Hand-over after the visit to the home-appliance importer

They want a window cleaning robot: corded, held to the glass by suction, with a hand-held remote. Their buyers live in flats, can't reach the outside of their panes and won't lean out. They will take 50,000 a year.

What they need:
- It works on upright, framed panes from 400 mm square, inside or outside, in dry weather, with a damp cloth. A run lasts up to an hour.
- People put it out through an open casement with one hand. At most 330 x 160 mm on the glass, and 1.3 kg without lead, rope and remote.
- Many windows have a shutter or insect screen close by, so it may stand no more than 95 mm off the glass.
- If the mains fails, it stays on the glass for at least 20 minutes. It needn't clean during that time.
- A safety rope goes with it. Where the rope joins the robot, it must bear 500 N.
- The lead must withstand the 60 N pull of IEC 60335-1.
- Supply is their stock adapter, 24 V and 90 W, with a 5.5 x 2.1 mm barrel socket. Lead and rope are 4 m each and hang from the robot with about 0.2 kg.
- The remote works from either side of the pane.
- Cloths come off for washing without tools.

Price: they sell at about 150 euros, so we have 45 euros for parts and assembly, remote and adapter included.

Our side: a mid-sized appliance maker with its own moulding, machining and assembly. Suppliers nearby do sheet metal, die casting, extrusion, rubber, powder metal, gears, springs, foam and film cutting, textiles, circuit boards, motors and batteries.

**Design reasoning**

**Staying on the glass**

I allow 1.1 kg for the robot and 0.2 kg for its hanging lead and rope: 1.3 x 9.81 = 12.8 N down the pane. Suction presses, friction holds, and the cloth has to slide to clean. That conflict decides the layout.

A tracked machine with a cloth between its belts is the obvious choice. But its cloth takes part of the suction force and brakes, while the belts must pull on wet glass with the rest. I choose two round pads that are cloth and drive in one. One holds while the other spins, the reaction swings the body about the holding pad, and then they swap.

Pads 144 mm across, 147 apart, give 291 x 144 mm. Pads of 160 would fill the width and nearly the length for little gain. On a 400 mm pane a pad's centre can lie 72 mm from the frame, and the other pad then reaches 147 + 72 = 219 further: 291 in all.

Each pad seals on a flat land with a mean diameter of 122.5 mm. At 2.4 kPa two of them give 2 x 0.0118 m² x 2400 = 57 N. At rest that needs a friction of at least 12.8 / 57 = 0.22.

One fan in the middle serves both pads through a duct. Two fans would keep one pad holding when the other leaks, but they double the dearest motor, and the 45 euros won't carry that. The impeller is 64 mm across and turns at 23,000 rpm, so its rim runs at 77 m/s. Density times speed squared is 7.1 kPa; I count on a third of it behind leaking cloth, to be tested. A 50 mm wheel at that speed would give 0.61 of the pressure, 35 N, and need a friction of 0.37 just to rest.

**Turning a pad**

A spinning pad carries 28 N at a radius of 61 mm, so it asks 1.7 N m times its friction. The rotary seal adds 12 N x 0.3 x 39 mm = 0.14 N m. At a friction of 0.5 that makes 1.0 N m. I rate each drive at 1.3 N m and 70 rpm.

Brushed 24 V motors of size 385 give 12 mN m at 10,500 rpm. Brushless motors with encoders would tell more, but the price rules them out; motor current and a gyro must do. The reduction is 150:1. An upright motor on spur gears would need three stages and stand 49 mm high with its shaft and terminals, where I want the main board. A lying motor with a worm does it in two: 25:1 on a 50-tooth wheel, then 12 teeth on 72. With 72% efficiency, 12 mN m x 150 x 0.72 = 1.3 N m.

The last gear sees 1.3 / 0.0252 = 52 N. On 7.8 mm of mesh, module 0.7 and a form factor of 0.44 that is 22 MPa at the root, and 28 at the current limit. Acetal yields near 65, but its fatigue when warm must be worked out. The pinion is sintered bronze, soaked in oil, on a hardened 3 mm pin. The worm is brass. Its thrust of about 15 N goes into a 684 ball bearing, because its socket only slides on the flats of the motor's shaft.

The output shaft is 8 mm stainless steel, as damp air passes it, in two sealed 688 bearings 21 mm apart. A side force of 12.8 N at the glass, 23.5 mm below the lower one, loads that bearing with 12.8 x 44.5 / 21 = 27 N, and the 52 N on the gear's teeth, 16 mm below the upper one, add up to 52 x 16 / 21 = 40 N.

**Air through a turning joint**

Air comes through the cloth, the disc's windows and ports in the chassis floor, then along the duct to the impeller. Between disc and chassis I leave 2.75 mm. A foam ring of 3 mm, squeezed by a quarter, presses a 0.5 mm polyester film on the disc. The gears have their own walled case beside the duct, so grease stays out of the air.

The hood blows most of the air to slots in two finger scoops, which leave about 86 mm of roof to grip. Two small ports cool the drive motors.

The pad is a bonnet with an elastic hem on a ring. The ring clicks on the disc with four hooks and pulls off by hand. Its 60 pointed teeth take the disc's 12 ribs at any angle.

**Rope, lead and a power cut**

The rope loops round a bar moulded in the chassis rim, 8.6 x 5 mm over a 6 mm slot. Taken as freely supported, 500 x 6 / 4 = 750 N mm on 55 mm³, with the bar's rounded edges, gives 14 MPa. Cheeks carry the pull on to the rear gear case. The lead is squeezed from 4.6 to 3.5 mm by a screwed clamp inside the shell.

The adapter gives 3.75 A, of which the fan takes 1.35 and the electronics 0.02. A current limit of 1.18 A for each disc would just fit and give about 2 N m. But I allow 10% for the spread of driver, resistor and reference, and with both limits that much too high the robot would take 3.97 A. That is why the limit sits at 1.0 A, where a disc gives about 1.7 N m: 2 x 1.1 + 1.37 = 3.57 A at worst.

In a cut, four lithium cells of 14.4 V and 1 Ah feed only the fan and the control electronics. At 24 W, 14.4 Wh last 36 minutes before losses. Running both discs too would add 2 x 0.8 x 24 = 38 W and leave 14 minutes. The fan then makes about 2.0 kPa and 47 N.

**Making 50,000**

The rear drive is the front one turned by 180 degrees about the fan, so every drive piece has one tool and a run of 100,000. Chassis, shell, duct cover, discs and rings are moulded ABS. A cast aluminium chassis with the same walls would weigh 2.7 / 1.05 = 2.6 times as much and eat into the 1.3 kg. The seats of the 688 bearings are bored after moulding, because a moulded bore won't hold that fit. The hood and the cord clamp are glass-filled nylon, for stiffness under the fan motor and steady grip on the lead. The impeller is polycarbonate, a bladed wheel and a welded shroud, since a closed wheel can't leave one simple mould. Foam and film parts are die-cut, and motor plates stamped.

**Wires and assembly**

The drives go into the chassis from above: axles, motors with worms, shafts with gears, and pinions turned down into mesh. Duct cover, fan, battery and main board follow. No wire crosses a turning joint. The supply and button wires have loops, so the shell can lie beside the chassis while they are plugged in. Six screws from below close it. Seals, discs and pads come last, and once the pads are pulled off, a driver reaches the shell's screws past the discs, so the shell comes off again without opening the gears.

One infrared receiver sits behind the roof's light window and a second behind a dark window in the floor, so the remote should also work through the pane.

**Check against the brief**

- On the glass: met, 291 x 144 of 330 x 160 mm. Height: met for the body, 82 of 95 mm. The lead's bend is drawn up to about 80, but a stiff lead may bow higher: to be tested, and given a curved guide if it does.
- Mass: 1.1 of 1.3 kg by my allowance, to be weighed; the remote adds 55 g.
- 400 mm panes: met for room. The pads lie flat only to a radius of 65.5 mm, so they leave about 6.5 mm uncleaned along the frame and 36 mm into each corner. Whether that will do is a question for the importer.
- Climbing: to be tested, and my largest risk. With the body level and the front pad holding, the weight asks 10.8 N x 73.5 mm + 2 N x 203 mm = 1.2 N m. With the seal's 0.14 N m that is just over the drive's rated torque and under its peak of 1.7 N m, or 1.5 with the current limit 10% low, but one pad alone would need a friction above 0.7, so the spinning pad's reaction must help. If that falls short, the pads need a grippier cloth or the fan more pressure.
- An hour's run with a damp cloth: to be tested for motor heat and moisture.
- 20 minutes in a cut: about 30 expected, to be tested. It holds only from a friction of 0.27, and up to about 0.35 with the body level. If the cloth grips less, the converter's 22 V must rise, and the pack grow with it.
- Rope, 500 N: to be tested. The sum above gives 14 MPa and ABS yields near 40, but stress just under the rope is higher, an estimated 24 MPa. A pull straight off the glass bends the bar across its 5 mm, 750 / 32 = 23 MPa before that rise, so it needs more depth or a steel pin.
- Lead, 60 N: to be tested.
- Adapter: the plug fits. The current isn't shown yet: the sum above gives 3.57 of 3.75 A with both drives' limits 10% high, which leaves 0.18 A for the fan's own spread. It is to be tested with the discs braked to the limit but still turning. The price is some peak torque, on which climbing draws.
- Remote through the glass: to be tested.
- Lead and rope, 4 m: met, both are bought to length.
- One hand: to be tested, with about 86 mm to grip.
- Cloth without tools: ring and elastic hem need none, but the hooks' pull is to be measured.
- 45 euros: not costed; every piece must be priced before tooling. Brushed motors, one fan, no encoders and shared drive pieces serve it.

Still open: there is no brake and no emergency stop. The worm may run back, so the electronics short a resting motor. In a mains failure they can't, as the motor drivers are fed by the adapter alone, so a relay that closes without power must short the motors. A stop key on the remote has to be agreed with the buyer. The pad ring's fins pass 1.8 mm under the chassis, less when the disc tilts; how much less has to be worked out.

design.py (build123d, millimetres) builds the pieces and their assembly, and ends with product, the parts list, where each made piece names the folder of its shop programs. Its other words: bodies: what moves as one, the first standing still; joins: how the copies of a body hold; joints: a tree, each at 0 in the pose drawn; holds_by: the pair that keeps a setting, or hand, or load; loose: taken away before the rest moves; stops: copies that meet at the end of a range; couples: gears, screws, belts and cables; followers: pushed along until they touch; cables: drawn only; order: each copy with the way it comes from, and how far; show: about six seconds of the product at work; beside: lies by the product; yearly: how many are made in a year; spec: the ratings, loads, sizes and flows of such a product; drives: what moves each axis; tools: tool points with their payload; tolerances: datums, sizes and fits that matter, by piece. Part 1 of 3:

FILE: design.py
"""Twin-disc window cleaning robot with its remote. The glass is z = 0; the button end is +y."""

import math
from functools import cache

from build123d import *


# ---- Axes
PAD_D, DISC_Y = 144, 73.5
DISC_RPM, DISC_NM, DISC_PEAK_NM = 70, 1.3, 1.7  # at the motor's rated 0.8 A and at its bridge's limit
FAN_RPM, FAN_NM, FAN_PEAK_NM = 23000, 0.02, 0.021  # the driver's 2 A lasting and 3 A crest; the impeller takes 0.01
SWING = 35  # of the body about the disc that holds
ENDS = (0, 180)  # the rear drive is the front one, turned about the fan

# ---- Moulding
DRAFT, RIB_DRAFT, PIN_DRAFT, SHUT_OFF = 1.0, 0.6, 0.55, 3.2  # the last where steel shuts on steel
WALL, PLATE, RIB = 2.2, 2.0, 1.5
LIP_H, LIP_INSET, LIP_PLAY = 2.0, 1.2, 0.2
BOSS_D, PILOT_D, CLEAR_D, WELL_D = 6.0, 2.3, 3.3, 6.4  # for 2.9 thread-forming screws
SMALL_BOSS_D, SMALL_PILOT_D, SMALL_CLEAR_D, SMALL_WELL_D = 4.6, 1.7, 2.5, 4.7  # for 2.2 screws

# ---- Skin
QUARTER = [(0, 134), (32, 132), (47.5, 123.5), (56.8, 105), (62.3, 78), (65.5, 40), (66.5, 0)]
PLAN = (*QUARTER, *((x, -y) for x, y in QUARTER[-2::-1]))
HALF_LENGTH, HALF_WIDTH = QUARTER[0][1], QUARTER[-1][0]
UNDER_Z, SEAM_Z, HEIGHT = 19, 29, 82
FLOOR_Z = UNDER_Z + PLATE
SHELL_DRAFT, SHELL_EDGE_R, BAND_DRAFT, BAND_EDGE_R = 2, 3.5, 4, 4
ROOF_SLOPE, RIDGE_BLEND = 0.2, 24  # a gable with a rounded ridge
CROWN, CROWN_FADE, CROWN_SPAN = 14, 0.4, 75  # fall across the roof, which fades toward the ends
SCOOP_X, SCOOP_Z, SCOOP_R, SCOOP_HALF, SCOOP_FULLNESS = 93, 84, 50, 40.5, 4
VENTS, VENT_PITCH, VENT_W, VENT_L, VENT_MARGIN = 12, 5.2, 2.0, 10.5, 2.0
BUTTON_Y, BUTTON_D, BUTTON_PROUD, BUTTON_PLAY = 98, 15, 0.4, 0.25
LIGHT_Y, LIGHT_L, LIGHT_W = 75, 16, 4
LEAD_Y, LEAD_SEAT_Z, LEAD_HOLE_D, RELIEF_H, LEAD_BEND_R = -121, 60, 8, 4, 14
LEAD_D, CORE_D, RELIEF_BARB = 4.6, 1.7, 3  # two cores of 0.5 mm2 in a 0.6 sheath
CLAMP_AT, CLAMP_Z, CLAMP_HOLES, CLAMP_T, CLAMP_GAP = (19, -119.5), 39, 11.6, 3, 3.5  # squeezes the lead by a quarter
CLAMP_SCREWS = [(CLAMP_AT[0], CLAMP_AT[1] + s * CLAMP_HOLES / 2) for s in (1, -1)]
ROPE_D, EYE_W = 3, 6
EYE_BAR, EYE_Z, EYE_REACH, EYE_EDGE_R, CHEEK_T, CHEEK_Z = 9, 24, 13.5, 1.5, 3, 33
EYE_MIDDLE_Z = (EYE_Z + SEAM_Z) / 2
STRIP_X, STRIP_L, STRIP_W = 48, 40, 9
WAIST_SCREW_X, WAIST_TOWER_Z = 58.5, 35
CORNER_SCREW, CORNER_TOWER_Z = (42, 114.5), 48  # a driver passes the disc
TOWER_D = 9.4
SHELL_SCREWS = [(s * WAIST_SCREW_X, 0, WAIST_TOWER_Z) for s in (1, -1)] + [
    (sx * CORNER_SCREW[0], sy * CORNER_SCREW[1], CORNER_TOWER_Z) for sx in (1, -1) for sy in (1, -1)]

# ---- Disc drive: a worm stage and a spur stage, 25 x 6
PRESSURE_ANGLE, STARTS, WORM_MODULE, WHEEL_TEETH, WHEEL_BACKLASH = 20, 2, 0.6, 50, 0.12
SPUR_MODULE, PINION_TEETH, PINION_SHIFT, GEAR_TEETH, GEAR_BACKLASH = 0.7, 12, 0.3, 72, 0.14
WORM_PITCH_D, WORM_Z, WORM_HALF = 6, 36, 5
LEAD_ANGLE = math.degrees(math.asin(STARTS * WORM_MODULE / WORM_PITCH_D))
WORM_PITCH = math.pi * WORM_MODULE / math.cos(math.radians(LEAD_ANGLE))
WORM_LEAD, WORM_D, WORM_ROOT_D = STARTS * WORM_PITCH, WORM_PITCH_D + 2 * WORM_MODULE, WORM_PITCH_D - 2.4 * WORM_MODULE
WHEEL_R, WHEEL_W, WHEEL_RIM_D, WHEEL_WEB, WHEEL_HUB_D, WHEEL_CAP, SPLINE_GRIP = WHEEL_TEETH * WORM_PITCH / (2 * math.pi), 5, 25, 2.2, 14.4, 1.2, 0.03
GEAR_Z, GEAR_W, GEAR_RIM_D, GEAR_WEB, GEAR_HUB_D, GEAR_HUB_ZS = 24.5, 8, 44, 2.5, 14.5, (28, 41.4)
PINION_Z, PINION_TOP_Z = GEAR_Z + 0.2, WORM_Z + WHEEL_W / 2
CENTRES, AXLE_ANGLE = SPUR_MODULE * ((PINION_TEETH + GEAR_TEETH) / 2 + PINION_SHIFT), 30
AXLE_X, AXLE_Y = AXLE = CENTRES * math.cos(math.radians(AXLE_ANGLE)), DISC_Y + CENTRES * math.sin(math.radians(AXLE_ANGLE))
AXLE_D, AXLE_L, AXLE_Z, AXLE_GRIP, AXLE_PLAY, AXLE_BOSS_D, AXLE_CORE_D = 3, 24, 20.5, 0.03, 0.03, 6.6, 2.7
LOWER_AXLE_SEAT = (AXLE_Z, PINION_Z - 0.2)  # shoulder and mouth
UPPER_AXLE_SEAT = (AXLE_Z + AXLE_L + 0.3, PINION_TOP_Z + WHEEL_CAP + 0.2)
WORM_X = AXLE_X + WHEEL_R + WORM_PITCH_D / 2
# along the worm, from the middle of its thread toward the motor
WORM_HUB_D, WORM_HUB_END, WORM_COLLAR_D, WORM_COLLAR_L, MOTOR_FACE = 4.4, 13.3, 5.4, 1.2, 18.6
COUPLING_PLAY, COUPLING_L, COUPLING_DRILL_D = 0.05, 3.5, 1.6  # the socket that slips over the flats of the motor's shaft
JOURNAL_D, JOURNAL_RING_D, JOURNAL_OD, JOURNAL_W = WORM_BEARING = 4, 5.6, 9, 4  # 684
JOURNAL_AT, WORM_TAIL, JOURNAL_GRIP = -12, -17.9, 0.008  # shoulder and end of the journal
CLIP_GROOVE_D, CLIP_T, CLIP_D = 3.2, 0.6, 7  # DIN 6799
SHAFT_D, BEARING_RING_D, BEARING_OD, BEARING_W = SHAFT_BEARING = 8, 10.6, 16, 5  # 688
BEARING_RELIEF_D, BEARING_BOSS_D, SEAT_D, SEAT_LEAD_IN = 13, 20, BEARING_OD + 0.01, 0.6  # both outer rings slip in
SHAFT_END_Z, LOWER_BEARING_Z, UPPER_BEARING_Z, END_PLAY = 11, FLOOR_Z, 42, 0.3
LOWER_SEAT = (LOWER_BEARING_Z, LOWER_BEARING_Z + BEARING_W + 1)  # shoulder and mouth
UPPER_SEAT = (UPPER_BEARING_Z + BEARING_W + END_PLAY, UPPER_BEARING_Z - 0.8)
COLLAR_D, KNURL_D, KNURL_GRIP, FLATS, FLAT_L, HUB_THREAD_L, SHAFT_CHAMFER = 10.4, 9, 0.1, 6, 8.5, 10, 0.4
MOTOR_D, MOTOR_L, MOTOR_Y = 27.7, 38, AXLE_Y - MOTOR_FACE  # size 385
MOTOR_PILOT_D, MOTOR_PILOT_L, MOTOR_HOLES = 10, 2.3, 16
MOTOR_SHAFT_D, MOTOR_SHAFT_L, MOTOR_FLATS, MOTOR_FLAT_L = 2.3, 8, 1.6, 4
TERMINAL_R, TERMINAL_L = 10, 2.6
MOUNT_T, MOUNT_W, MOUNT_CORNER, MOUNT_PLAY = 1, 24, 4, 0.1
CRADLE_YS, CRADLE_W, CRADLE_Z = (37, 50), 32, 32

# ---- Duct and fan
GEAR_TUB_R, WHEEL_TUB_R, DUCT_WALL, DUCT_TOP_Z = 26.7, 16.7, 1.9, 42
DUCT_R, DUCT_HALF, DUCT_END_Y = 37, GEAR_TUB_R + DUCT_WALL, 55
GASKET_T, GASKET_IN, GASKET_OUT = 1.5, 0.7, 2.5
COVER_Z = DUCT_TOP_Z + 1
COVER_TOP_Z = COVER_Z + PLATE
PORTS, PORT_PITCH, PORT_RIB, PORT_RS = 4, 22, 2.0, (29.6, 35.6)
COVER_SCREWS = [(-32.6, 43.5), (-26.5, 93.5), (53.4, 87.5)]
HOOD_SCREW, APRON_X, APRON_HALF = (35.5, 23), 55, 26.5
HOOD_SCREWS = [(sx * HOOD_SCREW[0], sy * HOOD_SCREW[1]) for sx in (1, -1) for sy in (1, -1)]
COVER_PINS, COVER_PIN_D, COVER_PIN_L = [(-33.3, DISC_Y), (31.5, -84)], 3, 8  # they enter before the bearings do, and one way only
BOSS_FLOOR_Z, BOSS_CORE_D = COVER_Z - 10, 3.4
NIPPLE, NIPPLE_D, NIPPLE_BORE, NIPPLE_H = (-20, 42), 3.6, 1.6, 6
TUBE_D, TUBE_BEND_R = 4, 14  # silicone, 2.5 bore
IMPELLER_D, BLADES, BLADE_T, BLADE_WRAP = 64, 11, 1.3, 62
BACKPLATE_Z, BACKPLATE_T, SHROUD_T, FAN_HUB_D, FAN_HUB_Z = 51.5, 1.6, 1.3, 10, 43.5
DISH, DISH_RS = 2.4, (13.5, 24)  # the back plate dips under the motor's screws
EYE_R, SHROUD_BEND_R, SHROUD_BEND_Z, SHROUD_SLOPE, SHROUD_LIP_Z = 12.5, 9, 34.8, 15, 31.9
BUSH_D, BUSH_L, BUSH_FLANGE_D, BUSH_FLANGE_T, BUSH_SEAT_L = 6.5, BACKPLATE_Z + BACKPLATE_T - DISH - FAN_HUB_Z, 7.8, 0.8, 3.5
FUNNEL_GAP, FUNNEL_LIP_Z, THROAT_GAP, THROAT_L = 1.1, 31.5, 0.45, 2.4  # the throat closes round the shroud's lip
HOOD_R, HOOD_Z, HOOD_MOUTH, SPIGOT_H = 35.2, 54.2, 34, 1.2
COOLING_W, COOLING_ANGLE, FENCE_L, FENCE_H = 12, 52, 12, 6.5
FAN_MOTOR_Z = HOOD_Z + PLATE
FAN_MOTOR_D, FAN_MOTOR_L, FAN_MOTOR_HOLES, FAN_PILOT_D, FAN_SHAFT_D, FAN_FLATS = 35, 14, 19, 9, 4, 3.1
FAN_FLANGE_T, FAN_STACK_D = 3.5, 29.4
SLEEVE_D, SLEEVE_H, SLEEVE_RIBS, SLEEVE_RIB_R, SLEEVE_RIB_H = 37.4, 15.5, 6, 25, 9
GUARD_Z, GUARD_D, GUARD_T, GUARD_SCREW_R, GUARD_HOLE_D = FAN_MOTOR_Z + SLEEVE_H, 53, 1, 21.5, 3
GUARD_VENTS, GUARD_VENT_D, GUARD_VENT_R = 8, 5, 12

# ---- Disc, ring and pad
CLOTH, RIM_R, HEM_SLOPE = 4, 2.5, 26
COLLAR_R, ELASTIC_W, ELASTIC_T, ELASTIC_GRIP = 59, 3, 0.8, 0.15  # the elastic draws the hem on to the ring's collar
HEM_R = COLLAR_R - ELASTIC_GRIP + ELASTIC_T
RING_R, RING_TOP_Z, RING_BORE_R, LAND_R, LAND_STEP = PAD_D / 2 - CLOTH, CLOTH + RIM_R, 49.5, 57, 0.7
PIPS, PIP_R, PIP_D, PIP_H = 24, 58.5, 2, 0.8
DISC_R, DISC_FLAT_R, DISC_TOP_Z, DISC_EDGE_Z, SKIRT_CHAMFER = 55, 43, 16.25, 13.2, 0.5
DISC_HUB_D, DISC_RIBS, DISC_RIB_T, DISC_RIB_Z, DISC_WINDOW_RS = 13, 12, 1.7, 6.8, (13, 34.5)
DOGS, DOG_R, DOG_GAP, DOG_ZS = 60, 52.3, 2.2, (9.2, 11)  # the ring's teeth: top of the flank and tip
FINS, FIN_T, FIN_PLAY, FIN_ZS, FIN_RAMP, COLLAR_T, COLLAR_Z = 12, 1.4, 0.25, (15.1, 17.2), 2.1, 1.4, 15
HOOKS, HOOK_W, HOOK_T, HOOK_BARB, HOOK_H = 4, 8, 1.0, 0.5, 2.3
SEAL_RS, SEAL_T, SLIP_T = (37, 41), 3, 0.5  # the foam is squeezed by a quarter

# ---- Electrics
BOARD_T, MAIN_HOLE_D, SMALL_HOLE_D = 1.6, 3.2, 2.4
MAIN_Y, MAIN_Z, MAIN_SIZE = -76, 53, (100, 60)
MAIN_HOLES = [(-18, -20), (18, -20), (-16, 6), (27, 12)]
KEY_BOARD_Y, KEY_BOARD_Z, KEY_BOARD_SIZE = 78, 54, (31, 54)
KEY_BOARD_HOLES = [(-11, 10), (11, 10), (11, -11)]
SWITCH_SIDE, SWITCH_BODY_H, SWITCH_H, SWITCH_TRAVEL = 6, 3.5, 5, 1.0
BUTTON_FLANGE_Z, BUTTON_FLANGE_D, FLANGE_T = 59.8, 18, 1.2
LIGHT_FLANGE_Z, LIGHT_FOOT_Z = 64.6, 61
EYE_BOARD_Z, EYE_BOARD_SIZE, EYE_BOARD_HOLE_Y, EYE_BOARD_PADS_Y, EYE_BOARD_PITCH = 28, (11, 60), 26, -16, 2.5
BATTERY_Y, BATTERY_SIZE, BATTERY_PAD_T, BATTERY_SQUEEZE = 118.1, (56, 21.5, 34), 3, 0.9
BATTERY_TOP_Z = FLOOR_Z + BATTERY_SIZE[2]
# JST series: pitch, width beyond the pins, pins to mouth, pins to back, height
JST = {"PH": (2.0, 3.9, 6.25, 1.35, 4.8), "XH": (2.5, 4.9, 9.2, 2.3, 6.1), "VH": (3.96, 3.9, 13.4, 1.5, 8.5)}
PLUGS = {"PH": (4.2, 2.5), "XH": (6.1, 2.5), "VH": (6.2, 7.1)}  # length inside the mouth and outside it
PLUG_GRIP, LATCH_H = 0.04, 10.5
# on the main board: series, pins, the middle of the mouth, the way it faces from +y
SOCKETS = {
    "supply": ("VH", 2, (39.5, MAIN_SIZE[1] / 2), 0),
    "battery": ("XH", 4, (-39, MAIN_SIZE[1] / 2), 0),
    "fan": ("XH", 3, (-5, MAIN_SIZE[1] / 2), 0),
    "front motor": ("XH", 2, (27, MAIN_SIZE[1] / 2), 0),
    "rear motor": ("XH", 2, (-MAIN_SIZE[0] / 2, -6), 90),
    "button": ("PH", 6, (13, MAIN_SIZE[1] / 2), 0),
    "receiver": ("PH", 3, (MAIN_SIZE[0] / 2, -4), -90),
}
KEY_SOCKET = ("PH", 6, (0, -KEY_BOARD_SIZE[1] / 2), 180)
SENSOR_AT, SENSOR_SIZE = (-22.3, 23.4), (12, 12, 9.5)
SENSOR_PORT_X, SENSOR_PORT_Z, SENSOR_PORT_D, SENSOR_PORT_L = 2, 5.2, 3, 6.5  # two side ports; one stays open

# ---- Remote, about the middle of its key ring
REMOTE_AT = (121, 34, 0)
REMOTE_PLAN = ((0, 22), (15.6, 15.6), (22, 0), (20.9, -22), (19.6, -40), (17.3, -57.5), (14.4, -69), (10.3, -79), (0, -86))
REMOTE_SEAM_Z, REMOTE_H, REMOTE_EDGE_R, REMOTE_SKIN, REMOTE_LIP_H = 12, 18, 3.2, 1.6, 1.2
REMOTE_BOARD_Z, REMOTE_BOARD_T, MAT_T, KEY_PROUD, KEY_PLAY = 12.8, 1.2, 1, 1.2, 0.3
MAT_Z = REMOTE_BOARD_Z + REMOTE_BOARD_T
KEY_RING_RS, CENTRE_KEY_R = (7.2, 16.4), 6.4
ARC_RS, ARC_KEYS, ARC_PITCH, KEY_GAP = (24.2, 30.4), 6, 5.6, 1.3
ROUND_KEY_YS, ROUND_KEY_R = (-42.5, -60), 5.2
ARC_XS = [(k - (ARC_KEYS - 1) / 2) * ARC_PITCH for k in range(ARC_KEYS)]
KEY_RING_R = sum(KEY_RING_RS) / 2
KEY_CONTACTS = [(0, 0), (0, KEY_RING_R), (KEY_RING_R, 0), (0, -KEY_RING_R), (-KEY_RING_R, 0),
                *[(x, -math.sqrt((sum(ARC_RS) / 2) ** 2 - x * x)) for x in ARC_XS],
                *[(s * (ROUND_KEY_R + KEY_GAP / 2) / 2, y) for y in ROUND_KEY_YS for s in (-1, 1)]]
REMOTE_SCREWS, REMOTE_TOWER_Z, REMOTE_TOWER_D = [(16.4, -14), (-16.4, -14), (0, -74)], 8, 7.8
CELL_D, CELL_L, CELL_X, CELL_Y, CELL_Z = 10.3, 44.3, 5.4, -38.5, 7.2  # AAA (IEC R03)
BAY_W, BAY_WALL, LID_LEDGE, CATCH_W, CATCH_Z, CATCH_BARB, CATCH_RAMP = 21.8, 1.8, 1.0, 3.6, 9.5, 1.0, 0.55
NAIL_L, NAIL_W, NAIL_DEPTH, LID_LIP, LID_RIB_H = 10, 4.6, 2.8, 0.8, 1.5
KEY_RIB_W, KEY_RIB_PROUD = 2.6, 0.75  # beside a plus contact: only the cell's pip reaches past it
STRIP_T, CONTACT_W, CONTACT_LEG, CONTACT_LEAF, CONTACT_R, CONTACT_BEND = 0.3, 5, 10, 5.8, 0.6, 150
TAB_W, TAB_L, TAB_HOLE_D, SHEET_HOLE_D = 1.6, 1.1, 1.9, 4.7
CONTACT_REACH = (CONTACT_R + STRIP_T) * (1 - math.cos(math.radians(CONTACT_BEND))) + CONTACT_LEAF * math.sin(math.radians(CONTACT_BEND))
CONTACT_Y = CELL_L / 2 + CONTACT_REACH  # the back of a contact, from the middle of its cell
BAY_L = math.ceil(20 * CONTACT_Y) / 10  # the bay's ends back the contacts
LID_L = BAY_L - 0.3
TAB_HOLES = [(sx * CELL_X, CELL_Y + sy * (CONTACT_Y - STRIP_T / 2)) for sx in (1, -1) for sy in (1, -1)]
LAMP_Y, LAMP_Z, LAMP_D, LAMP_LEAD, LAMP_PITCH = 16.6, 10.4, 3, 2.2, 2.54

# ---- On the rope and the lead
BALL_AT, BALL_D = (-14, -262), 18
SNAP_HOOK_AT, SNAP_HOOK_L, SNAP_HOOK_WIRE, SNAP_HOOK_RS = (-8, -300), 45, 4, (5, 9)
DC_PLUG_AT, DC_PLUG_D, DC_PLUG_L = (-55, -352), 11, 36

STANDING = (Align.CENTER, Align.CENTER, Align.MIN)


# ======== Sketches and features that recur

def tan(degrees):
    return math.tan(math.radians(degrees))


def polar(r, degrees):
    return r * math.cos(math.radians(degrees)), r * math.sin(math.radians(degrees))


def both_ends(spots):
    return [(s * x, s * y) for s in (1, -1) for x, y in spots]


def peg(spots, d, z0, z1, draft=RIB_DRAFT, mode=Mode.ADD):
    """Round bosses or holes, d across at z0, that narrow by their draft toward z1."""
    radii = [d / 2, d / 2 - abs(z1 - z0) * tan(draft)][::1 if z1 > z0 else -1]
    with Locations(*[(x, y, (z0 + z1) / 2) for x, y in spots]):
        if draft:
            Cone(*radii, abs(z1 - z0), mode=mode)
        else:
            Cylinder(d / 2, abs(z1 - z0), mode=mode)


def bore(spots, d, z0, z1, draft=0.0):
    peg(spots, d, z0, z1, draft, Mode.SUBTRACT)


def pilot(spots, d, mouth, floor):
    """Cored holes for thread-forming screws."""
    bore(spots, d + 0.1, mouth, floor, PIN_DRAFT)


def oblong(at, length, width, z, r=0.0, turn=0.0):
    with BuildSketch(Plane.XY.offset(z)) as sketch:
        with Locations(at):
            if r >= min(length, width) / 2 - 1e-6:
                SlotOverall(max(length, width), min(length, width), rotation=turn + 90 * (width > length))
            elif r:
                RectangleRounded(length, width, r, rotation=turn)
            else:
                Rectangle(length, width, rotation=turn)
    return sketch.sketch


def bar(at, length, width, z0, z1, draft=RIB_DRAFT, r=0.0, turn=0.0, mode=Mode.ADD):
    """A rib, block or pocket, length x width at z0, that narrows by its draft toward z1."""
    lean = abs(z1 - z0) * tan(draft)
    loft([oblong(at, length, width, z0, r, turn), oblong(at, length - 2 * lean, width - 2 * lean, z1, r and r - lean, turn)], ruled=True, mode=mode)


def span(x0, x1, y0, y1, z0, z1, draft=RIB_DRAFT, r=0.0, mode=Mode.ADD):
    bar(((x0 + x1) / 2, (y0 + y1) / 2), x1 - x0, y1 - y0, z0, z1, draft, r, mode=mode)


def tie(a, b, z0, z1, width=RIB):
    """A rib from a to b."""
    bar(((a[0] + b[0]) / 2, (a[1] + b[1]) / 2), math.dist(a, b), width, z0, z1, turn=math.degrees(math.atan2(b[1] - a[1], b[0] - a[0])))


def section(points, plane=Plane.XZ):
    with BuildSketch(plane) as sketch:
        with BuildLine():
            Polyline(*points, close=True)
        make_face()
    return sketch.sketch


def turned(points, mode=Mode.ADD):
    """A body of revolution about z from its (r, z) corners."""
    revolve(section(points), Axis.Z, mode=mode)


def contour(plan, inset, z, steps=28):
    """The smooth outline through one side's points, moved inward by inset."""
    side = Edge.make_spline([Vector(*p) for p in plan], [Vector(1, 0), Vector(-1, 0)], scale=False)
    right = [side.position_at(k / steps) + side.tangent_at(k / steps).cross(Vector(0, 0, 1)) * inset + Vector(0, 0, z) for k in range(steps + 1)]
    left, stride = [Vector(-p.X, p.Y, z) for p in right], Vector((right[1] - right[0]).length, 0, 0)
    return Face(Wire([Edge.make_spline(points, [stride * way, -stride * way], parameters=list(range(steps + 1)), scale=False)
                      for points, way in ((right[::-1], 1), (left, -1))]))


def wall(plan, inset, z0, z1, draft, mode=Mode.ADD):
    """The outline carried from z0 to z1, leaning inward by its draft."""
    loft([contour(plan, inset, z0), contour(plan, inset + abs(z1 - z0) * tan(draft), z1)], ruled=True, mode=mode)


@cache
def tray(plan, inset, rim_z, bottom_z, draft, edge_r):
    """A drafted body from its rim to a flat face with a rounded edge."""
    with BuildPart() as body:
        wall(plan, inset, rim_z, bottom_z, draft)
        fillet(body.faces().sort_by(Axis.Z)[0 if bottom_z < rim_z else -1].edges(), edge_r)
    return body.part


# ======== Top shell

def ridge_z(y):
    return HEIGHT - ROOF_SLOPE * (math.hypot(y, RIDGE_BLEND) - RIDGE_BLEND)


def crown(y):
    return CROWN - CROWN_FADE * (HEIGHT - ridge_z(y))


def roof_z(x, y):
    return ridge_z(y) - crown(y) * (x / CROWN_SPAN) ** 2


def roof_plane(y, lift):
    """The plane that touches the roof on the centre line, for a piece whose origin lies under that spot."""
    return Plane((0, 0, ridge_z(y) + lift), x_dir=(1, 0, 0), z_dir=(0, ROOF_SLOPE * y / math.hypot(y, RIDGE_BLEND), 1))


def roof_section(y, inset):
    top, eaves = ridge_z(y) - inset, ridge_z(y) - inset - crown(y)
    with BuildSketch(Plane.XZ.offset(-y)) as sketch:
        with BuildLine():
            Bezier((-CROWN_SPAN, eaves), (0, 2 * top - eaves), (CROWN_SPAN, eaves))
            Polyline((CROWN_SPAN, eaves), (CROWN_SPAN, 0), (-CROWN_SPAN, 0), (-CROWN_SPAN, eaves))
        make_face()
    return sketch.sketch


def scoop_r(y):
    return SCOOP_R * (1 - (abs(y) / SCOOP_HALF) ** SCOOP_FULLNESS) ** (1 / SCOOP_FULLNESS)


@cache
def scoop(grow):
    """The barrel that hollows a finger scoop."""
    power = 2 / SCOOP_FULLNESS
    quarter = [((SCOOP_R + grow) * c ** power, (SCOOP_HALF + grow) * s ** power) for c, s in (polar(1, a) for a in (0, 3, 12, 27, 45, 63, 78))]
    rim = [(SCOOP_X - r, -y) for r, y in quarter[:0:-1]] + [(SCOOP_X - r, y) for r, y in quarter]
    with BuildPart() as barrel:
        with BuildSketch(Plane.XY.offset(SCOOP_Z)):
            with BuildLine():
                Spline(*rim)
                Polyline(rim[-1], (SCOOP_X, rim[-1][1]), (SCOOP_X, rim[0][1]), rim[0])
            make_face()
        revolve(axis=Axis((SCOOP_X, 0, SCOOP_Z), (0, -1, 0)), revolution_arc=100)
    return barrel.part


@cache
def skin(inset):
    """The shell's outer body, or with an inset the room inside it."""
    below = 1 if inset else 0
    with BuildPart() as body:
        loft([roof_section(y, inset) for y in range(-140, 141, 14)])
        wall(PLAN, inset - below * tan(SHELL_DRAFT), SEAM_Z - below, HEIGHT + 1, SHELL_DRAFT, Mode.INTERSECT)
        fillet([e for e in body.edges() if e.bounding_box().min.Z > SEAM_Z + 5], SHELL_EDGE_R - inset)
        with PolarLocations(0, 2):
            add(scoop(inset), mode=Mode.SUBTRACT)
    return body.part


@cache
def shell_fittings():
    """Bosses, sleeves and ribs that hang from the roof."""
    root = lambda x, y: roof_z(x, y) + 2
    with BuildPart() as fittings:
        for x, y, z in SHELL_SCREWS:
            top = root(x, y) if y else SCOOP_Z - SCOOP_R + 16
            peg([(x, y)], BOSS_D, z, top, -RIB_DRAFT)
            pilot([(x, y)], PILOT_D, z, roof_z(x, y) - WALL - 0.3 if y else z + 10)
        for x, y in KEY_BOARD_HOLES:
            peg([(x, KEY_BOARD_Y + y)], SMALL_BOSS_D, KEY_BOARD_Z + BOARD_T, root(x, KEY_BOARD_Y + y), -RIB_DRAFT)
            pilot([(x, KEY_BOARD_Y + y)], SMALL_PILOT_D, KEY_BOARD_Z + BOARD_T, roof_z(x, KEY_BOARD_Y + y) - WALL - 0.3)
        # the button's sleeve, with a notch that keeps it from turning
        peg([(0, BUTTON_Y)], BUTTON_FLANGE_D + 0.6, BUTTON_FLANGE_Z + FLANGE_T, root(0, BUTTON_Y), -RIB_DRAFT)
        bar((BUTTON_D / 2 + 1, BUTTON_Y), 4, 2.6, BUTTON_FLANGE_Z, BUTTON_FLANGE_Z + FLANGE_T + 2.2, mode=Mode.SUBTRACT)
        bar((0, LIGHT_Y), LIGHT_W + 3.4, LIGHT_L + 3.4, LIGHT_FLANGE_Z + FLANGE_T, root(0, LIGHT_Y), -RIB_DRAFT, r=LIGHT_W / 2 + 1.7)
        peg([(0, LEAD_Y)], LEAD_HOLE_D + 7, LEAD_SEAT_Z - PLATE, root(0, LEAD_Y), -DRAFT)
        # bosses and saddle of the cord clamp
        peg(CLAMP_SCREWS, BOSS_D, CLAMP_Z, root(*CLAMP_SCREWS[0]), -RIB_DRAFT)
        bar(CLAMP_AT, RIB, CLAMP_HOLES, CLAMP_Z + CLAMP_GAP, root(*CLAMP_AT), -RIB_DRAFT)
        for x, y in CLAMP_SCREWS:
            pilot([(x, y)], PILOT_D, CLAMP_Z, roof_z(x, y) - WALL - 0.3)
        for x in (-18, 0, 18):  # these hold the battery down
            bar((x, BATTERY_Y), RIB - 0.3, 14, BATTERY_TOP_Z + BATTERY_PAD_T - BATTERY_SQUEEZE, root(x, BATTERY_Y), -RIB_DRAFT)
        add(skin(WALL / 2), mode=Mode.INTERSECT)
    return fittings.part


@cache
def exhaust_slots():
    with BuildPart() as slots:
        for k in range(VENTS):
            y = (k - (VENTS - 1) / 2) * VENT_PITCH
            x0 = SCOOP_X - scoop_r(y) + VENT_MARGIN
            x1 = min(x0 + VENT_L, WAIST_SCREW_X - 4 + abs(y) / 10)
            for side in (1, -1):
                bar((side * (x0 + x1) / 2, y), x1 - x0, VENT_W, SCOOP_Z - SCOOP_R + 8, HEIGHT, -RIB_DRAFT)
    return slots.part


@cache
def roof_openings():
    """For button, light window and lead."""
    with BuildPart() as openings:
        peg([(0, BUTTON_Y)], BUTTON_D + 2 * BUTTON_PLAY, BUTTON_FLANGE_Z + FLANGE_T, HEIGHT, -RIB_DRAFT)
        bar((0, LIGHT_Y), LIGHT_W + 0.3, LIGHT_L + 0.3, LIGHT_FLANGE_Z + FLANGE_T, HEIGHT, -RIB_DRAFT, r=LIGHT_W / 2 + 0.15)
        peg([(0, LEAD_Y)], LEAD_HOLE_D, LEAD_SEAT_Z - PLATE, LEAD_SEAT_Z, 0)
        peg([(0, LEAD_Y)], LEAD_HOLE_D + 3, LEAD_SEAT_Z, HEIGHT, -3 * DRAFT)
    return openings.part


def rope_gate(mode):
    bar((0, -HALF_LENGTH), EYE_W - 1, 10, SEAM_Z - 1, SEAM_Z + ROPE_D + 1.2, 5, mode=mode)


@cache
def make_top_shell():
    with BuildPart() as shell:
        add(skin(0))
        add(skin(WALL), mode=Mode.SUBTRACT)
        add(shell_fittings())
        wall(PLAN, LIP_INSET - LIP_PLAY, SEAM_Z, SEAM_Z + LIP_H + 0.3, SHELL_DRAFT, Mode.SUBTRACT)
        add([exhaust_slots(), roof_openings()], mode=Mode.SUBTRACT)
        rope_gate(Mode.SUBTRACT)
    return shell.part


@cache
def make_power_button():
    top = ridge_z(BUTTON_Y) + BUTTON_PROUD
    with BuildPart() as room:
        peg([(0, 0)], BUTTON_D - 2.6, BUTTON_FLANGE_Z, top + 2)
        split(bisect_by=roof_plane(BUTTON_Y, BUTTON_PROUD - 1.6), keep=Keep.BOTTOM)
    with BuildPart() as button:
        peg([(0, 0)], BUTTON_D, BUTTON_FLANGE_Z, top + 3)
        split(bisect_by=roof_plane(BUTTON_Y, BUTTON_PROUD), keep=Keep.BOTTOM)
        fillet(button.faces().sort_by(Axis.Z)[-1].edges(), 0.6)
        peg([(0, 0)], BUTTON_FLANGE_D, BUTTON_FLANGE_Z, BUTTON_FLANGE_Z + FLANGE_T, DRAFT)
        bar((BUTTON_D / 2 + 0.3, 0), 2, 2, BUTTON_FLANGE_Z, BUTTON_FLANGE_Z + FLANGE_T + 1.8)
        add(room.part, mode=Mode.SUBTRACT)
        peg([(0, 0)], 2.4, KEY_BOARD_Z + BOARD_T + SWITCH_H, top - 1, -RIB_DRAFT)
    return button.part


@cache
def make_light_window():
    with BuildPart() as window:
        bar((0, 0), LIGHT_W + 0.1, LIGHT_L + 0.1, LIGHT_FLANGE_Z, HEIGHT, r=LIGHT_W / 2 + 0.05)
        split(bisect_by=roof_plane(LIGHT_Y, 0.1), keep=Keep.BOTTOM)
        bar((0, 0), LIGHT_W + 3.4, LIGHT_L + 3.4, LIGHT_FLANGE_Z - FLANGE_T, LIGHT_FLANGE_Z + FLANGE_T, DRAFT, r=2)
        bar((0, 0), LIGHT_W - 1, LIGHT_L - 1, LIGHT_FLANGE_Z - FLANGE_T, LIGHT_FOOT_Z, r=LIGHT_W / 2 - 0.5)  # light guide
    return window.part


@cache
def make_strain_relief():
    neck, grip = LEAD_HOLE_D / 2, LEAD_D / 2 - 0.1
    with BuildPart() as relief:
        turned([(grip, -PLATE - RELIEF_BARB), (neck - 0.4, -PLATE - RELIEF_BARB), (neck + 0.7, -PLATE - 0.6), (neck + 0.7, -PLATE), (neck, -PLATE), (neck, 0),
                (neck + 1.2, 0), (neck + 1.2, 1.4), (neck - 0.4, 2.2), (grip + 1, RELIEF_H), (grip + 0.08, RELIEF_H)])
    return relief.part


@cache
def make_cord_clamp():
    with BuildPart() as clamp:
        bar((0, 0), BOSS_D + 1, CLAMP_HOLES + BOSS_D + 1, 0, -CLAMP_T, DRAFT, r=(BOSS_D + 1) / 2)
        bore([(0, s * CLAMP_HOLES / 2) for s in (1, -1)], CLEAR_D, 0, -CLAMP_T)
    return clamp.part


# ======== Chassis and duct

# the gear case round the front worm, as half its width and its two ends in y: over the motor's screws, and on to the worm's bearing
MOUNT_Y, TAIL_Y = MOTOR_Y + MOUNT_T + MOUNT_PLAY, AXLE_Y - WORM_TAIL + 0.6
SCREW_BAY, TROUGH = (13, MOUNT_Y, AXLE_Y - 7.6), (6.5, MOUNT_Y, TAIL_Y + DUCT_WALL)
TUBS = (((0, DISC_Y), GEAR_TUB_R), (AXLE, WHEEL_TUB_R))


def duct_body(inset, z0, z1, draft):
    """Round the fan's funnel and on to the air ports of both discs."""
    peg([(0, 0)], 2 * (DUCT_R - inset), z0, z1, draft)
    bar((0, 0), 2 * (DUCT_HALF - inset), 2 * (DUCT_END_Y - inset), z0, z1, draft, r=3.5 - inset)


def gear_case(z0, z1, draft):
    """The outside of the front gear case."""
    for centre, r in TUBS:
        peg([centre], 2 * (r + DUCT_WALL), z0, z1, draft)
    for half, y0, y1 in (SCREW_BAY, TROUGH):
        span(WORM_X - half, WORM_X + half, y0, y1, z0, z1, draft, r=1 if y1 < AXLE_Y else 2)


@cache
def gear_room():
    """The room for the front gears and worm."""
    top, bay, trough = DUCT_TOP_Z + 1, SCREW_BAY[0] - DUCT_WALL, TROUGH[0] - DUCT_WALL
    with BuildPart() as room:
        for centre, r in TUBS:
            peg([centre], 2 * r, FLOOR_Z, top, -RIB_DRAFT)
        span(WORM_X - bay, WORM_X + bay, MOUNT_Y + DUCT_WALL, SCREW_BAY[2] - DUCT_WALL, FLOOR_Z, top, -RIB_DRAFT, r=0.6)
        span(WORM_X - trough, WORM_X + trough, MOUNT_Y + DUCT_WALL + 1, AXLE_Y - JOURNAL_AT - DUCT_WALL, FLOOR_Z, top, -RIB_DRAFT, r=0.6)
        span(WORM_X - bay + 0.3, WORM_X + bay - 0.3, MOUNT_Y - 1, MOUNT_Y + 4, WORM_Z - 6, top, -RIB_DRAFT)
        # the seat of the worm's bearing between two ledges, with room for collar and clip
        extrude(seat_profile(JOURNAL_OD + 0.04, AXLE_Y - JOURNAL_AT - 0.08), JOURNAL_W + 0.16, dir=(0, 1, 0))
        extrude(seat_profile(CLIP_D + 0.8, TAIL_Y), JOURNAL_AT - WORM_TAIL + 4, dir=(0, -1, 0))
    return room.part


def seat_profile(width, y):
    """A round bottom about the worm, open upward."""
    top, flare = DUCT_TOP_Z + 1, (DUCT_TOP_Z + 1 - WORM_Z) * tan(RIB_DRAFT)
    with BuildSketch(Plane.XZ.offset(-y)) as sketch:
        with BuildLine():
            ThreePointArc((WORM_X - width / 2, WORM_Z), (WORM_X, WORM_Z - width / 2), (WORM_X + width / 2, WORM_Z))
            Polyline((WORM_X + width / 2, WORM_Z), (WORM_X + width / 2 + flare, top), (WORM_X - width / 2 - flare, top), (WORM_X - width / 2, WORM_Z))
        make_face()
    return sketch.sketch


@cache
def duct_walls():
    with BuildPart() as case:
        gear_case(FLOOR_Z, DUCT_TOP_Z, RIB_DRAFT)
    with BuildPart() as air:
        duct_body(DUCT_WALL, FLOOR_Z, DUCT_TOP_Z, -RIB_DRAFT)
    with BuildPart() as walls:
        duct_body(0, FLOOR_Z, DUCT_TOP_Z, RIB_DRAFT)
        add(air.part, mode=Mode.SUBTRACT)
        with PolarLocations(0, 2):
            add(case.part)
            add(gear_room(), mode=Mode.SUBTRACT)
    return walls.part


@cache
def drive_fittings():
    """Motor cradles, bearing boss and axle boss of the front drive."""
    with BuildPart() as fittings:
        for y in CRADLE_YS:
            bar((WORM_X, y), CRADLE_W, RIB + 0.2, FLOOR_Z, CRADLE_Z)
        bar((WORM_X, MOTOR_Y - MOUNT_PLAY - RIB / 2), CRADLE_W + 1, RIB, FLOOR_Z, FLOOR_Z + 5.5)  # it closes the slot of the motor's plate
        with Locations((WORM_X, MOTOR_Y, WORM_Z)):
            Cylinder(MOTOR_D / 2 + 0.03, 2 * MOTOR_L, rotation=(90, 0, 0), mode=Mode.SUBTRACT)
        peg([(0, DISC_Y)], BEARING_BOSS_D, *LOWER_SEAT, DRAFT)
        with Locations((0, DISC_Y)):
            add(bearing_seat(*LOWER_SEAT), mode=Mode.SUBTRACT)
        peg([AXLE], AXLE_BOSS_D, FLOOR_Z, LOWER_AXLE_SEAT[1], DRAFT)
        peg([AXLE], AXLE_BOSS_D, UNDER_Z, UNDER_Z - 1, 3 * DRAFT)
    return fittings.part


@cache
def axle_seat(root, mouth, d):
    """A cored hole for the pinion's axle, reamed to d down to a ledge, and its lead-in."""
    way = math.copysign(1, mouth - root)
    with BuildPart() as seat:
        turned([(0, root - 0.6 * way), (AXLE_CORE_D / 2, root - 0.6 * way), (AXLE_CORE_D / 2, root), (d / 2, root), (d / 2, mouth - 0.4 * way), (d / 2 + 0.4, mouth), (0, mouth)])
    return seat.part


@cache
def bearing_seat(root, mouth):
    """The room for a 688 bearing, which is bored after moulding, and its lead-in."""
    r = SEAT_D / 2
    with BuildPart() as seat:
        turned([(0, root), (r, root), (r, mouth - math.copysign(SEAT_LEAD_IN, mouth - root)), (r + 0.5, mouth), (0, mouth)])
    return seat.part


def sectors(radii, count, pitch, rib, z, first=0):
    """Windows in a ring, with ribs between them."""
    with BuildSketch(Plane.XY.offset(z)) as sketch:
        Circle(radii[1])
        Circle(radii[0], mode=Mode.SUBTRACT)
        if count * pitch < 360:
            Polygon((0, 0), *[polar(2 * radii[1], first + k * pitch) for k in range(count + 1)], align=None, mode=Mode.INTERSECT)
        for k in range(count + 1):
            with Locations(polar(radii[1], first + k * pitch)):
                Rectangle(2 * radii[1], rib, rotation=first + k * pitch, mode=Mode.SUBTRACT)
    return sketch.sketch


@cache
def floor_openings():
    """Air ports, shaft hole and the core under the worm's bearing of the front drive."""
    half = TROUGH[0] - DUCT_WALL
    with BuildPart() as openings:
        extrude(sectors(PORT_RS, PORTS, PORT_PITCH, PORT_RIB, UNDER_Z, -90 - PORTS * PORT_PITCH / 2).moved(Location((0, DISC_Y))), PLATE)
        peg([(0, DISC_Y)], BEARING_RELIEF_D, UNDER_Z, FLOOR_Z, 0)
        span(WORM_X - half, WORM_X + half, AXLE_Y - JOURNAL_AT, TAIL_Y, UNDER_Z, WORM_Z - JOURNAL_OD / 2 - PLATE, r=1)
    return openings.part


def rope_slot(z, mode):
    """Half of the slot round the rope's bar, which widens from the bar's middle toward z."""
    span(-EYE_W / 2, EYE_W / 2, -HALF_LENGTH - 2, EYE_REACH - HALF_LENGTH, EYE_MIDDLE_Z, z, -DRAFT, r=1, mode=mode)


@cache
def chassis_openings():
    """All that is formed from below."""
    with BuildPart() as openings:
        with PolarLocations(0, 2):
            add(floor_openings())
        for x, y, z in SHELL_SCREWS:
            peg([(x, y)], WELL_D, z - PLATE, UNDER_Z, -RIB_DRAFT)
            peg([(x, y)], CLEAR_D, z - PLATE, z, 0)
        peg(COVER_BOSSES + COVER_PINS, BOSS_CORE_D, UNDER_Z, BOSS_FLOOR_Z - RIB)  # blind cores in the tall bosses
        bar((STRIP_X, 0), STRIP_W + 0.2, STRIP_L + 0.2, UNDER_Z, FLOOR_Z, 0, r=1.6)
        rope_slot(UNDER_Z, Mode.ADD)
    return openings.part


def wall_beside(x, y):
    """The nearest point in a wall of the duct or a gear case, to which a boss is tied."""
    spot, end = Vector(x, y), Vector(0, math.copysign(DISC_Y, y))
    walls = [centre + (spot - centre).normalized() * (r - DUCT_WALL / 2) for centre, r in ((Vector(), DUCT_R), (end, DUCT_HALF))]
    walls.append(Vector(math.copysign((DUCT_HALF if abs(y) < DUCT_END_Y else WORM_X + TROUGH[0]) - DUCT_WALL / 2, x), y))
    return tuple(min(walls, key=lambda point: (point - spot).length))[:2]


COVER_BOSSES = both_ends(COVER_SCREWS) + HOOD_SCREWS
EYE_BOARD_SCREWS = [(STRIP_X, s * EYE_BOARD_HOLE_Y) for s in (1, -1)]


@cache
def chassis_fittings():
    """Bosses, towers and cradles that stand on the floor."""
    length, depth, _ = BATTERY_SIZE
    with BuildPart() as fittings:
        # bosses for the duct cover, and a hole and a slot for its two pilots
        peg(COVER_BOSSES + COVER_PINS, BOSS_D - 0.4, COVER_Z, FLOOR_Z, -RIB_DRAFT)
        for x, y in COVER_BOSSES + COVER_PINS:
            tie((x, y), wall_beside(x, y), FLOOR_Z, DUCT_TOP_Z - 1, 4)
        pilot(COVER_BOSSES, PILOT_D, COVER_Z, BOSS_FLOOR_Z)
        near, far = COVER_PINS
        along = math.degrees(math.atan2(far[1] - near[1], far[0] - near[0]))
        bar(far, BOSS_D + 0.6, BOSS_D - 0.3, COVER_Z, FLOOR_Z, -RIB_DRAFT, r=2.6, turn=along)
        bore([near], COVER_PIN_D + 0.06, COVER_Z, BOSS_FLOOR_Z, PIN_DRAFT)
        bar(far, COVER_PIN_D + 1, COVER_PIN_D + 0.06, COVER_Z, BOSS_FLOOR_Z, PIN_DRAFT, r=COVER_PIN_D / 2 + 0.03, turn=along, mode=Mode.SUBTRACT)
        # towers for the shell's screws
        for x, y, z in SHELL_SCREWS:
            peg([(x, y)], TOWER_D, z, FLOOR_Z - 1, -RIB_DRAFT)
        for x, y in both_ends([(CORNER_SCREW[0], TAIL_Y + DUCT_WALL + 0.8)]):  # two of them join the gear cases
            bar((x, y), 7.4, 3, FLOOR_Z, DUCT_TOP_Z)
        for s in (1, -1):
            bar((s * (HALF_WIDTH - 3.3), 0), 3, 6, FLOOR_Z, SEAM_Z)
        peg(EYE_BOARD_SCREWS, SMALL_BOSS_D, EYE_BOARD_Z, FLOOR_Z, -RIB_DRAFT)
        pilot(EYE_BOARD_SCREWS, SMALL_PILOT_D, EYE_BOARD_Z, FLOOR_Z + 0.5)
        # battery cradle
        for s in (1, -1):
            bar((s * (length / 2 + 0.2 + RIB / 2), BATTERY_Y), RIB, depth - 6, FLOOR_Z, FLOOR_Z + 12)
            bar((s * (length / 2 + 3), BATTERY_Y), 4, RIB, FLOOR_Z, FLOOR_Z + 10)
            bar((s * 15, BATTERY_Y + depth / 2 + 2.2), RIB, 4, FLOOR_Z, SEAM_Z)
            span(s * 4 - RIB / 2, s * 4 + RIB / 2, DISC_Y + GEAR_TUB_R + 0.5, BATTERY_Y - depth / 2 - 0.2, FLOOR_Z, FLOOR_Z + 12)
        # the cheeks of the rope's bar run on to the rear gear case
        side, back = EYE_W / 2 + CHEEK_T, EYE_REACH + CHEEK_T - HALF_LENGTH
        span(-side, side, LIP_INSET + 0.4 - HALF_LENGTH, back, FLOOR_Z - 1, SEAM_Z + 1)
        span(-side - 0.2, side + 0.2, WALL + 0.6 - HALF_LENGTH, back + 0.2, FLOOR_Z, CHEEK_Z)
        for s in (1, -1):
            tie((s * (side - CHEEK_T / 2), back - 1), (s * (side - CHEEK_T / 2), -DISC_Y - GEAR_TUB_R - 0.5), FLOOR_Z, CHEEK_Z, CHEEK_T - 0.4)
    return fittings.part


@cache
def make_chassis():
    lip_top = SEAM_Z + LIP_H
    with BuildPart() as chassis:
        add(tray(PLAN, 0, SEAM_Z, UNDER_Z, BAND_DRAFT, BAND_EDGE_R))
        wall(PLAN, LIP_INSET, SEAM_Z, lip_top, SHELL_DRAFT)
        add(tray(PLAN, WALL, lip_top + 1, FLOOR_Z, BAND_DRAFT / 2, BAND_EDGE_R - PLATE), mode=Mode.SUBTRACT)
        add([duct_walls(), chassis_fittings(), *[drive_fittings().rotate(Axis.Z, turn) for turn in ENDS]])
        add(chassis_openings(), mode=Mode.SUBTRACT)
        with Locations(*both_ends([AXLE])):
            add(axle_seat(*LOWER_AXLE_SEAT, AXLE_D - AXLE_GRIP), mode=Mode.SUBTRACT)
        # the rope runs under a bar in the rim, up behind it and out over it
        rope_slot(CHEEK_Z, Mode.SUBTRACT)
        with BuildSketch(Plane.YZ):
            with Locations((EYE_BAR / 2 + 0.2 - HALF_LENGTH, EYE_MIDDLE_Z)):
                RectangleRounded(EYE_BAR - 0.4, SEAM_Z - EYE_Z, EYE_EDGE_R)
        extrude(amount=EYE_W / 2 + 0.5, both=True)
    return chassis.part


@cache
def make_receiver_window():
    with BuildPart() as window:
        bar((0, 0), STRIP_W, STRIP_L, PLATE, 0, r=1.5)
        bar((0, 0), STRIP_W + 1.6, STRIP_L + 5, PLATE, PLATE + FLANGE_T, r=1.5)
        bar((0, 0), STRIP_W - 3, STRIP_L - 3, PLATE + FLANGE_T, PLATE - 0.4, DRAFT, r=1, mode=Mode.SUBTRACT)
    return window.part


def duct_air(grow):
    """The plan of the air in the duct, grown into its walls."""
    inset = DUCT_WALL - grow
    with BuildSketch() as air:
        Circle(DUCT_R - inset)
        RectangleRounded(2 * (DUCT_HALF - inset), 2 * (DUCT_END_Y - inset), 3.5 - inset)
        with Locations(*both_ends([(0, DISC_Y)])):
            Circle(GEAR_TUB_R + inset, mode=Mode.SUBTRACT)
    return air.sketch


@cache
def make_duct_gasket():
    with BuildPart() as gasket:
        extrude(duct_air(GASKET_OUT), GASKET_T)
        extrude(duct_air(-GASKET_IN), GASKET_T, mode=Mode.SUBTRACT)
    return gasket.part


def shroud_line(gap, rim):
    """The shroud's air side, moved away from the blades by gap: three points of its bend, and the end of its cone."""
    bend = [Vector(EYE_R + SHROUD_BEND_R, SHROUD_BEND_Z) + Vector(*polar(SHROUD_BEND_R - gap, a)) for a in (180, 135, 90 + SHROUD_SLOPE)]
    return [*((p.X, p.Y) for p in bend), (rim, bend[-1].Y + (rim - bend[-1].X) * tan(SHROUD_SLOPE))]


def flare(inner, outer, rim, foot):
    """The section of a trumpet wall between two such lines, with a straight lip down to foot."""
    a, b = shroud_line(inner, rim), shroud_line(outer, rim)
    with BuildSketch(Plane.XZ) as sketch:
        with BuildLine():
            ThreePointArc(*a[:3])
            Polyline(*a[2:], *b[:1:-1])
            ThreePointArc(*b[:3])
            Polyline(a[0], (a[0][0], foot), (b[0][0], foot), b[0])
        make_face()
    return sketch.sketch


FUNNEL_IN, FUNNEL_R = SHROUD_T + FUNNEL_GAP, IMPELLER_D / 2 + 1.5
MAIN_SCREWS = [(x, MAIN_Y + y) for x, y in MAIN_HOLES]

@cache
def make_duct_cover():
    (pocket_z, mouth_z), ends, axles = UPPER_SEAT, both_ends([(0, DISC_Y)]), both_ends([AXLE])
    throat, funnel = EYE_R + SHROUD_T + THROAT_GAP, EYE_R + FUNNEL_IN
    with BuildPart() as lid:  # over a gear case and its motor's plate
        gear_case(COVER_Z, COVER_TOP_Z, 0)
        span(WORM_X - SCREW_BAY[0], WORM_X + SCREW_BAY[0], MOTOR_Y + MOUNT_PLAY, MOUNT_Y + 2, COVER_Z, COVER_TOP_Z, 0, r=1)
    with BuildPart() as cover:
        duct_body(-1, COVER_Z, COVER_TOP_Z, 0)
        with PolarLocations(0, 2):
            add(lid.part)
        bar((0, 0), 2 * APRON_X, 2 * APRON_HALF, COVER_Z, COVER_TOP_Z, 0, r=2)  # aprons lead the exhaust to the slots
        for x, y in both_ends(COVER_SCREWS) + COVER_PINS + [(x, y) for x, y in MAIN_SCREWS if x > 0]:
            root = (WORM_X * math.copysign(1, x), y) if abs(x) > WORM_X else (0, y if abs(y) < DUCT_END_Y else math.copysign(DISC_Y, y))
            bar(((x + root[0]) / 2, (y + root[1]) / 2), math.dist((x, y), root) + 7, 7, COVER_Z, COVER_TOP_Z, 0, r=3.5,
                turn=math.degrees(math.atan2(y - root[1], x - root[0])))
        # funnel under the impeller, its throat, and the spigot that centres the hood
        bore([(0, 0)], 2 * FUNNEL_R, COVER_Z, COVER_TOP_Z)
        revolve(flare(FUNNEL_IN, FUNNEL_IN + 1.8, FUNNEL_R + 0.2, FUNNEL_LIP_Z), Axis.Z)
        turned([(throat, FUNNEL_LIP_Z), (funnel + 0.5, FUNNEL_LIP_Z), (funnel + 0.5, SHROUD_BEND_Z), (funnel, SHROUD_BEND_Z), (throat, FUNNEL_LIP_Z + THROAT_L)])
        turned([(FUNNEL_R + 0.3, COVER_TOP_Z), (HOOD_R - 0.08, COVER_TOP_Z), (HOOD_R - 0.08, COVER_TOP_Z + SPIGOT_H - 0.4), (HOOD_R - 0.48, COVER_TOP_Z + SPIGOT_H),
                (FUNNEL_R + 0.4, COVER_TOP_Z + SPIGOT_H)])
        # pockets of the upper bearings
        peg(ends, BEARING_BOSS_D, COVER_TOP_Z, pocket_z + PLATE + 0.5, DRAFT)
        peg(ends, BEARING_BOSS_D, COVER_Z, mouth_z, DRAFT)
        bore(ends, BEARING_RELIEF_D, pocket_z, pocket_z + 0.8)
        with Locations(*ends):
            add(bearing_seat(*UPPER_SEAT), mode=Mode.SUBTRACT)
        # bosses of the pinions' axles
        peg(axles, AXLE_BOSS_D, COVER_Z, UPPER_AXLE_SEAT[1], DRAFT)
        peg(axles, AXLE_BOSS_D, COVER_TOP_Z, UPPER_AXLE_SEAT[0] + PLATE, DRAFT)
        with Locations(*axles):
            add(axle_seat(*UPPER_AXLE_SEAT, AXLE_D + AXLE_PLAY), mode=Mode.SUBTRACT)
        # tongues that close the seats of the worms' bearings
        for x, y in both_ends([(WORM_X, AXLE_Y - JOURNAL_AT + JOURNAL_W / 2)]):
            bar((x, y), 6.4, JOURNAL_W - 1, COVER_Z, WORM_Z + JOURNAL_OD / 2 + 0.03)
        peg(COVER_PINS, COVER_PIN_D - 0.06, COVER_Z, COVER_Z - COVER_PIN_L, 1.5)
        bore(COVER_BOSSES, CLEAR_D, COVER_Z, COVER_TOP_Z)
        for x, y in EYE_BOARD_SCREWS:  # a driver reaches the receiver board's screws
            bar((x, y + math.copysign(2, y)), 5, 9, COVER_Z, COVER_TOP_Z, 0, r=2.5, mode=Mode.SUBTRACT)
        peg(MAIN_SCREWS, BOSS_D - 0.4, MAIN_Z, COVER_TOP_Z, -RIB_DRAFT)
        pilot(MAIN_SCREWS, PILOT_D, MAIN_Z, COVER_TOP_Z - 0.6)
        # nipple for the pressure tube
        peg([NIPPLE], NIPPLE_D + 0.4, COVER_TOP_Z, COVER_TOP_Z + NIPPLE_H, 2)
        bore([NIPPLE], NIPPLE_BORE, COVER_Z, COVER_TOP_Z + NIPPLE_H, PIN_DRAFT)
    return cover.part


# ======== Fan

FAN_MOTOR_SCREWS = [(s * FAN_MOTOR_HOLES / 2, 0) for s in (1, -1)]
GUARD_SCREWS = both_ends([polar(GUARD_SCREW_R, 360 / SLEEVE_RIBS)])
GUARD_VENT_SPOTS = [polar(GUARD_VENT_R, 360 * k / GUARD_VENTS) for k in range(GUARD_VENTS)]


def hood_mouths(length, mode):
    """Two mouths toward the exhaust slots, and two that blow on the drive motors."""
    for width, turn in ((HOOD_MOUTH, 0), (COOLING_W, COOLING_ANGLE)):
        bar((0, 0), length, width, COVER_TOP_Z, HOOD_Z - 1, 3, turn=turn, mode=mode)


@cache
def make_fan_hood():
    outer = HOOD_R + 1.9
    with BuildPart() as hood:
        peg([(0, 0)], 2 * outer, COVER_TOP_Z, FAN_MOTOR_Z, DRAFT)
        fillet(hood.faces().sort_by(Axis.Z)[-1].edges(), 2)
        for x, y in HOOD_SCREWS:
            bar((x * 0.85, y * 0.85), 0.3 * math.hypot(x, y) + 7.5, 7.5, COVER_TOP_Z, COVER_TOP_Z + PLATE, 0, r=3.75, turn=math.degrees(math.atan2(y, x)))
        bore([(0, 0)], 2 * HOOD_R, COVER_TOP_Z, HOOD_Z, DRAFT)
        hood_mouths(2 * outer + 4, Mode.SUBTRACT)
        for s in (1, -1):  # fences keep the wires on the hood while the shell is closed
            bar((s * (HOOD_R - 1.5), 0), RIB, FENCE_L, FAN_MOTOR_Z, FAN_MOTOR_Z + FENCE_H, r=RIB / 2)
        # ribbed sleeve round the motor, with a gap for its leads
        peg([(0, 0)], SLEEVE_D + 3.4, FAN_MOTOR_Z, GUARD_Z)
        peg(GUARD_SCREWS, SMALL_BOSS_D, GUARD_Z, FAN_MOTOR_Z, -RIB_DRAFT)
        for k in range(SLEEVE_RIBS):
            loft([oblong(polar((SLEEVE_D / 2 + SLEEVE_RIB_R) / 2, 360 * k / SLEEVE_RIBS), SLEEVE_RIB_R - SLEEVE_D / 2, RIB, FAN_MOTOR_Z, turn=360 * k / SLEEVE_RIBS),
                  oblong(polar(SLEEVE_D / 2 + 1.2, 360 * k / SLEEVE_RIBS), 2.4, RIB - 0.3, FAN_MOTOR_Z + SLEEVE_RIB_H, turn=360 * k / SLEEVE_RIBS)], ruled=True)
        bore([(0, 0)], SLEEVE_D, FAN_MOTOR_Z, GUARD_Z, -RIB_DRAFT)
        pilot(GUARD_SCREWS, SMALL_PILOT_D + 0.1, GUARD_Z, GUARD_Z - 7)
        bar((0, -SLEEVE_D / 2), 9, 8, FAN_MOTOR_Z, GUARD_Z, -DRAFT, mode=Mode.SUBTRACT)
        bore([(0, 0)], FAN_PILOT_D + 0.1, HOOD_Z, FAN_MOTOR_Z)
        bore(FAN_MOTOR_SCREWS, 3.2, HOOD_Z, FAN_MOTOR_Z)
        bore(HOOD_SCREWS, CLEAR_D, COVER_TOP_Z, COVER_TOP_Z + PLATE)
    return hood.part


@cache
def make_fan_guard():
    """It keeps the wires off the motor's turning bell."""
    with BuildPart() as guard:
        peg([(0, 0)], GUARD_D, 0, GUARD_T, 0)
        bore(GUARD_VENT_SPOTS, GUARD_VENT_D, 0, GUARD_T)
        bore(GUARD_SCREWS, GUARD_HOLE_D, 0, GUARD_T)
    return guard.part


def blade(thickness, z, number):
    """A backward-curved blade, from the eye to the rim."""
    rim, eye, tip = IMPELLER_D / 2 - 1.2, EYE_R + 1.2, 360 * number / BLADES
    spine = Edge.make_three_point_arc(polar(eye, tip + BLADE_WRAP), polar((eye + rim) / 2, tip + 0.4 * BLADE_WRAP), polar(rim, tip))
    short = (BLADE_T + 0.2 - thickness) / 2 / spine.length  # its ends have the draft of its flanks
    flanks = [[spine @ t + (spine % t).cross(Vector(0, 0, s * thickness / 2)) for t in (short, 0.5, 1 - short)] for s in (1, -1)]
    with BuildSketch(Plane.XY.offset(z)) as sketch:
        with BuildLine():
            for flank in flanks:
                ThreePointArc(*flank)
            for end in (0, -1):
                Line(flanks[0][end], flanks[1][end])
        make_face()
    return sketch.sketch


def flatted(d, flat, z, count):
    """A round with flats, each that far from its axis."""
    with BuildSketch(Plane.XY.offset(z)) as sketch:
        Circle(d / 2)
        with PolarLocations(flat + d / 2, count):
            Rectangle(d, d, mode=Mode.SUBTRACT)
    return sketch.sketch


@cache
def make_impeller_shroud():
    with BuildPart() as shroud:
        revolve(flare(0, SHROUD_T, IMPELLER_D / 2, SHROUD_LIP_Z), Axis.Z)
    return shroud.part
